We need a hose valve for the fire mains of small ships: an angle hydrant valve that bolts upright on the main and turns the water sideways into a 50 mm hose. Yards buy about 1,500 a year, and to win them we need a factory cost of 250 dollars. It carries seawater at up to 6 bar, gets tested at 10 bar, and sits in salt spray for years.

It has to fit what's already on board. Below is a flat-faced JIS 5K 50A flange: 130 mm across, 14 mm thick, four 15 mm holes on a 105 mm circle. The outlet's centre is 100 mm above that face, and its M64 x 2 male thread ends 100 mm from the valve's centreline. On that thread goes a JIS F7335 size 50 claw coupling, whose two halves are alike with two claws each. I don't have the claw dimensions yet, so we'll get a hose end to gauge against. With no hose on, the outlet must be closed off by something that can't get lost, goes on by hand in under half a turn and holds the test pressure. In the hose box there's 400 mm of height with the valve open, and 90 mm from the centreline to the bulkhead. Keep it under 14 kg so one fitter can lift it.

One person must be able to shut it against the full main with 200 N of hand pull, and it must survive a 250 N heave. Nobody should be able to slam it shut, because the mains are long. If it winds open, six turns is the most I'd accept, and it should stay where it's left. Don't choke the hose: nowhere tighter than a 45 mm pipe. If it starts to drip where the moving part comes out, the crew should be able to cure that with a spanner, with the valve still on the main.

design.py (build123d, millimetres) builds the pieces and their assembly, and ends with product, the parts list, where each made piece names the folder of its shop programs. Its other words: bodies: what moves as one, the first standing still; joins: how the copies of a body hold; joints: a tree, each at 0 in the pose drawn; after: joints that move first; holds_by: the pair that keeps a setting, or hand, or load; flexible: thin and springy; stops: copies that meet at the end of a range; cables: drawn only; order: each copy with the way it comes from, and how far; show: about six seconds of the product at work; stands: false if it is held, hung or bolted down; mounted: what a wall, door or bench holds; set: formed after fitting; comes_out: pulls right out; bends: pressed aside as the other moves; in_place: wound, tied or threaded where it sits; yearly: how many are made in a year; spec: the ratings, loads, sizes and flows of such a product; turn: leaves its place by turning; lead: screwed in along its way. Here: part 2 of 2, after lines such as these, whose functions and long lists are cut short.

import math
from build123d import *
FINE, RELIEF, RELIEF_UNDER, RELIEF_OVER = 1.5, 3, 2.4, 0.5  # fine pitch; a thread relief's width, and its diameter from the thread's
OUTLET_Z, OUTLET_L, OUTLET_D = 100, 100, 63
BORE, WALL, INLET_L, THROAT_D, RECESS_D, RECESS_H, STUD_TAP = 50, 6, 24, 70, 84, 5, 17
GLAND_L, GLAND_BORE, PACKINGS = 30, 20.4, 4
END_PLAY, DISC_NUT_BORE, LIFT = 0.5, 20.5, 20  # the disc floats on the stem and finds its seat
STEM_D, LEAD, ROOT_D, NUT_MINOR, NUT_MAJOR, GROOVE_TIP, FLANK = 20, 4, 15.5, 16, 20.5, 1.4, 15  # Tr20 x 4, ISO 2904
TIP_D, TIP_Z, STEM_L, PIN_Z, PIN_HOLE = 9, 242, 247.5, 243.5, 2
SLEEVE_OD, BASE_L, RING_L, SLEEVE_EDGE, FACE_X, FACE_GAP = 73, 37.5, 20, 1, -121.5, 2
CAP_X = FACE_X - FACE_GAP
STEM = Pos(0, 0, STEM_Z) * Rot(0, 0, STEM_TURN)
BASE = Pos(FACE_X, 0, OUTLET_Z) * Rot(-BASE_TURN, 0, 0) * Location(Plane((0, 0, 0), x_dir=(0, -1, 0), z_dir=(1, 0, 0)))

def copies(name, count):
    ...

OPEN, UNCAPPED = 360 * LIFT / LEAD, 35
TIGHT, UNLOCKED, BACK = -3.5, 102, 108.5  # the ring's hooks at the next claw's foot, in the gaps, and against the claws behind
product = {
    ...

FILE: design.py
    "order": [
        {"group": "spindle", "steps": [
            {"put": ["Disc-1"]},
            {"put": ["Stem-1"], "from": [0, 0, 1], "travel": 30},
            {"put": ["Lock plate-1"], "from": [0, 0, 1], "travel": STEM_L},
            {"put": ["Disc nut-1"], "path": [[0, 0, 8 * FINE], [0, 0, STEM_L]], "lead": FINE, "at": [0, 0, 0]},
        ]},
        {"group": "top", "steps": [
            {"put": ["Bonnet-1"]},
            # The cut rings of packing really follow the spindle, laid round it under the raised gland with their cuts staggered
            *[{"put": [name], "path": [[0, 0, 40], [0, -70, 0]]} for name in copies("Packing ring", PACKINGS)],
            {"put": ["Gland-1"], "path": [[0, 0, 15], [0, -100, 0]]},
            {"put": ["@spindle"], "path": [[0, 0, -12 * LEAD], [0, 0, -160]], "lead": LEAD, "at": [0, 0, 0]},
            {"put": copies("Gland stud", 2), "from": [0, 0, 1], "travel": 120},
            {"put": copies("Gland nut", 2), "from": [0, 0, 1], "travel": 90},
        ]},
        {"group": "blank cap", "steps": [
            {"put": ["Cap-1"]},
            {"put": ["Coupling ring-1"], "from": [-1, 0, 0], "travel": 55},
            {"put": ["Set ring-1"], "from": [-1, 0, 0], "travel": 30},
            {"put": ["Bleed cock-1"], "from": [-1, 0, 0], "travel": 30},
            {"put": ["Face gasket-2"], "from": [1, 0, 0], "travel": 30},
        ]},
        {"put": ["Body-1"]},
        {"put": copies("Bonnet stud", 4), "from": [0, 0, 1], "travel": 30},
        {"put": ["Bonnet gasket-1"], "from": [0, 0, 1], "travel": 50},
        {"put": ["@top"], "from": [0, 0, 1], "travel": 120},
        {"put": copies("Bonnet nut", 4), "from": [0, 0, 1], "travel": 30},
        *[{"put": [name], "from": [0, 0, 1], "travel": 50} for name in ("Handwheel-1", "Washer-1", "Wheel nut-1")],
        {"put": ["Split pin-1"], "from": list(STEM.x_axis.direction), "travel": 20},
        {"group": "outlet", "steps": [
            {"put": ["Coupling base-1"]},
            {"put": ["Outlet gasket-1"], "from": [1, 0, 0], "travel": 25},
            {"put": ["Face gasket-1"], "from": [-1, 0, 0], "travel": 25},
        ]},
        {"put": ["@outlet"], "from": [-1, 0, 0], "travel": 30},
        {"put": ["Set screw-1"], "from": list(BASE.x_axis.direction), "travel": 25},
        {"put": ["@blank cap"], "turn": {"at": [CAP_X, 0, OUTLET_Z], "axis": [-1, 0, 0], "angle": UNLOCKED}, "from": [-1, 0, 0], "travel": UNCAPPED},
        {"put": copies("Crimp sleeve", 2), "in_place": "threaded"},
    ],
    "show": [
        {"move": {"twist": UNLOCKED}, "seconds": 0.8},
        {"move": {"uncap": UNCAPPED}, "seconds": 0.7},
        {"move": {"open": OPEN}, "seconds": 2.5},
        {"move": {"open": 0}, "seconds": 2},
        {"move": {"uncap": 0}, "seconds": 0.5},
        {"move": {"twist": 0}, "seconds": 0.5},
    ],
    "stands": False, "mounted": ["Body-1"],
    "spec": {
        "grams": 11000,
        "mates": [["Body-1", "PCD 105"], ["Body-1", "M64x2"]],
        "loads": [{"in": "Body-1", "bar": 12}, {"joint": "open", "newton_metres": 19.5}],  # shell test; 300 N at the rim
        "work": [{"drive": "open", "by": "hand", "out": "open", "travel": LIFT, "newtons": 3300}],  # twice the water's push, to seat the disc
        "flows": [{"of": "seawater", "bar": 6.9, "in": [0, 0, 5], "out": [FACE_X + 10, 0, OUTLET_Z], "open": {"open": OPEN}, "shut": {"open": 0}, "bore": BORE}],
    },
}
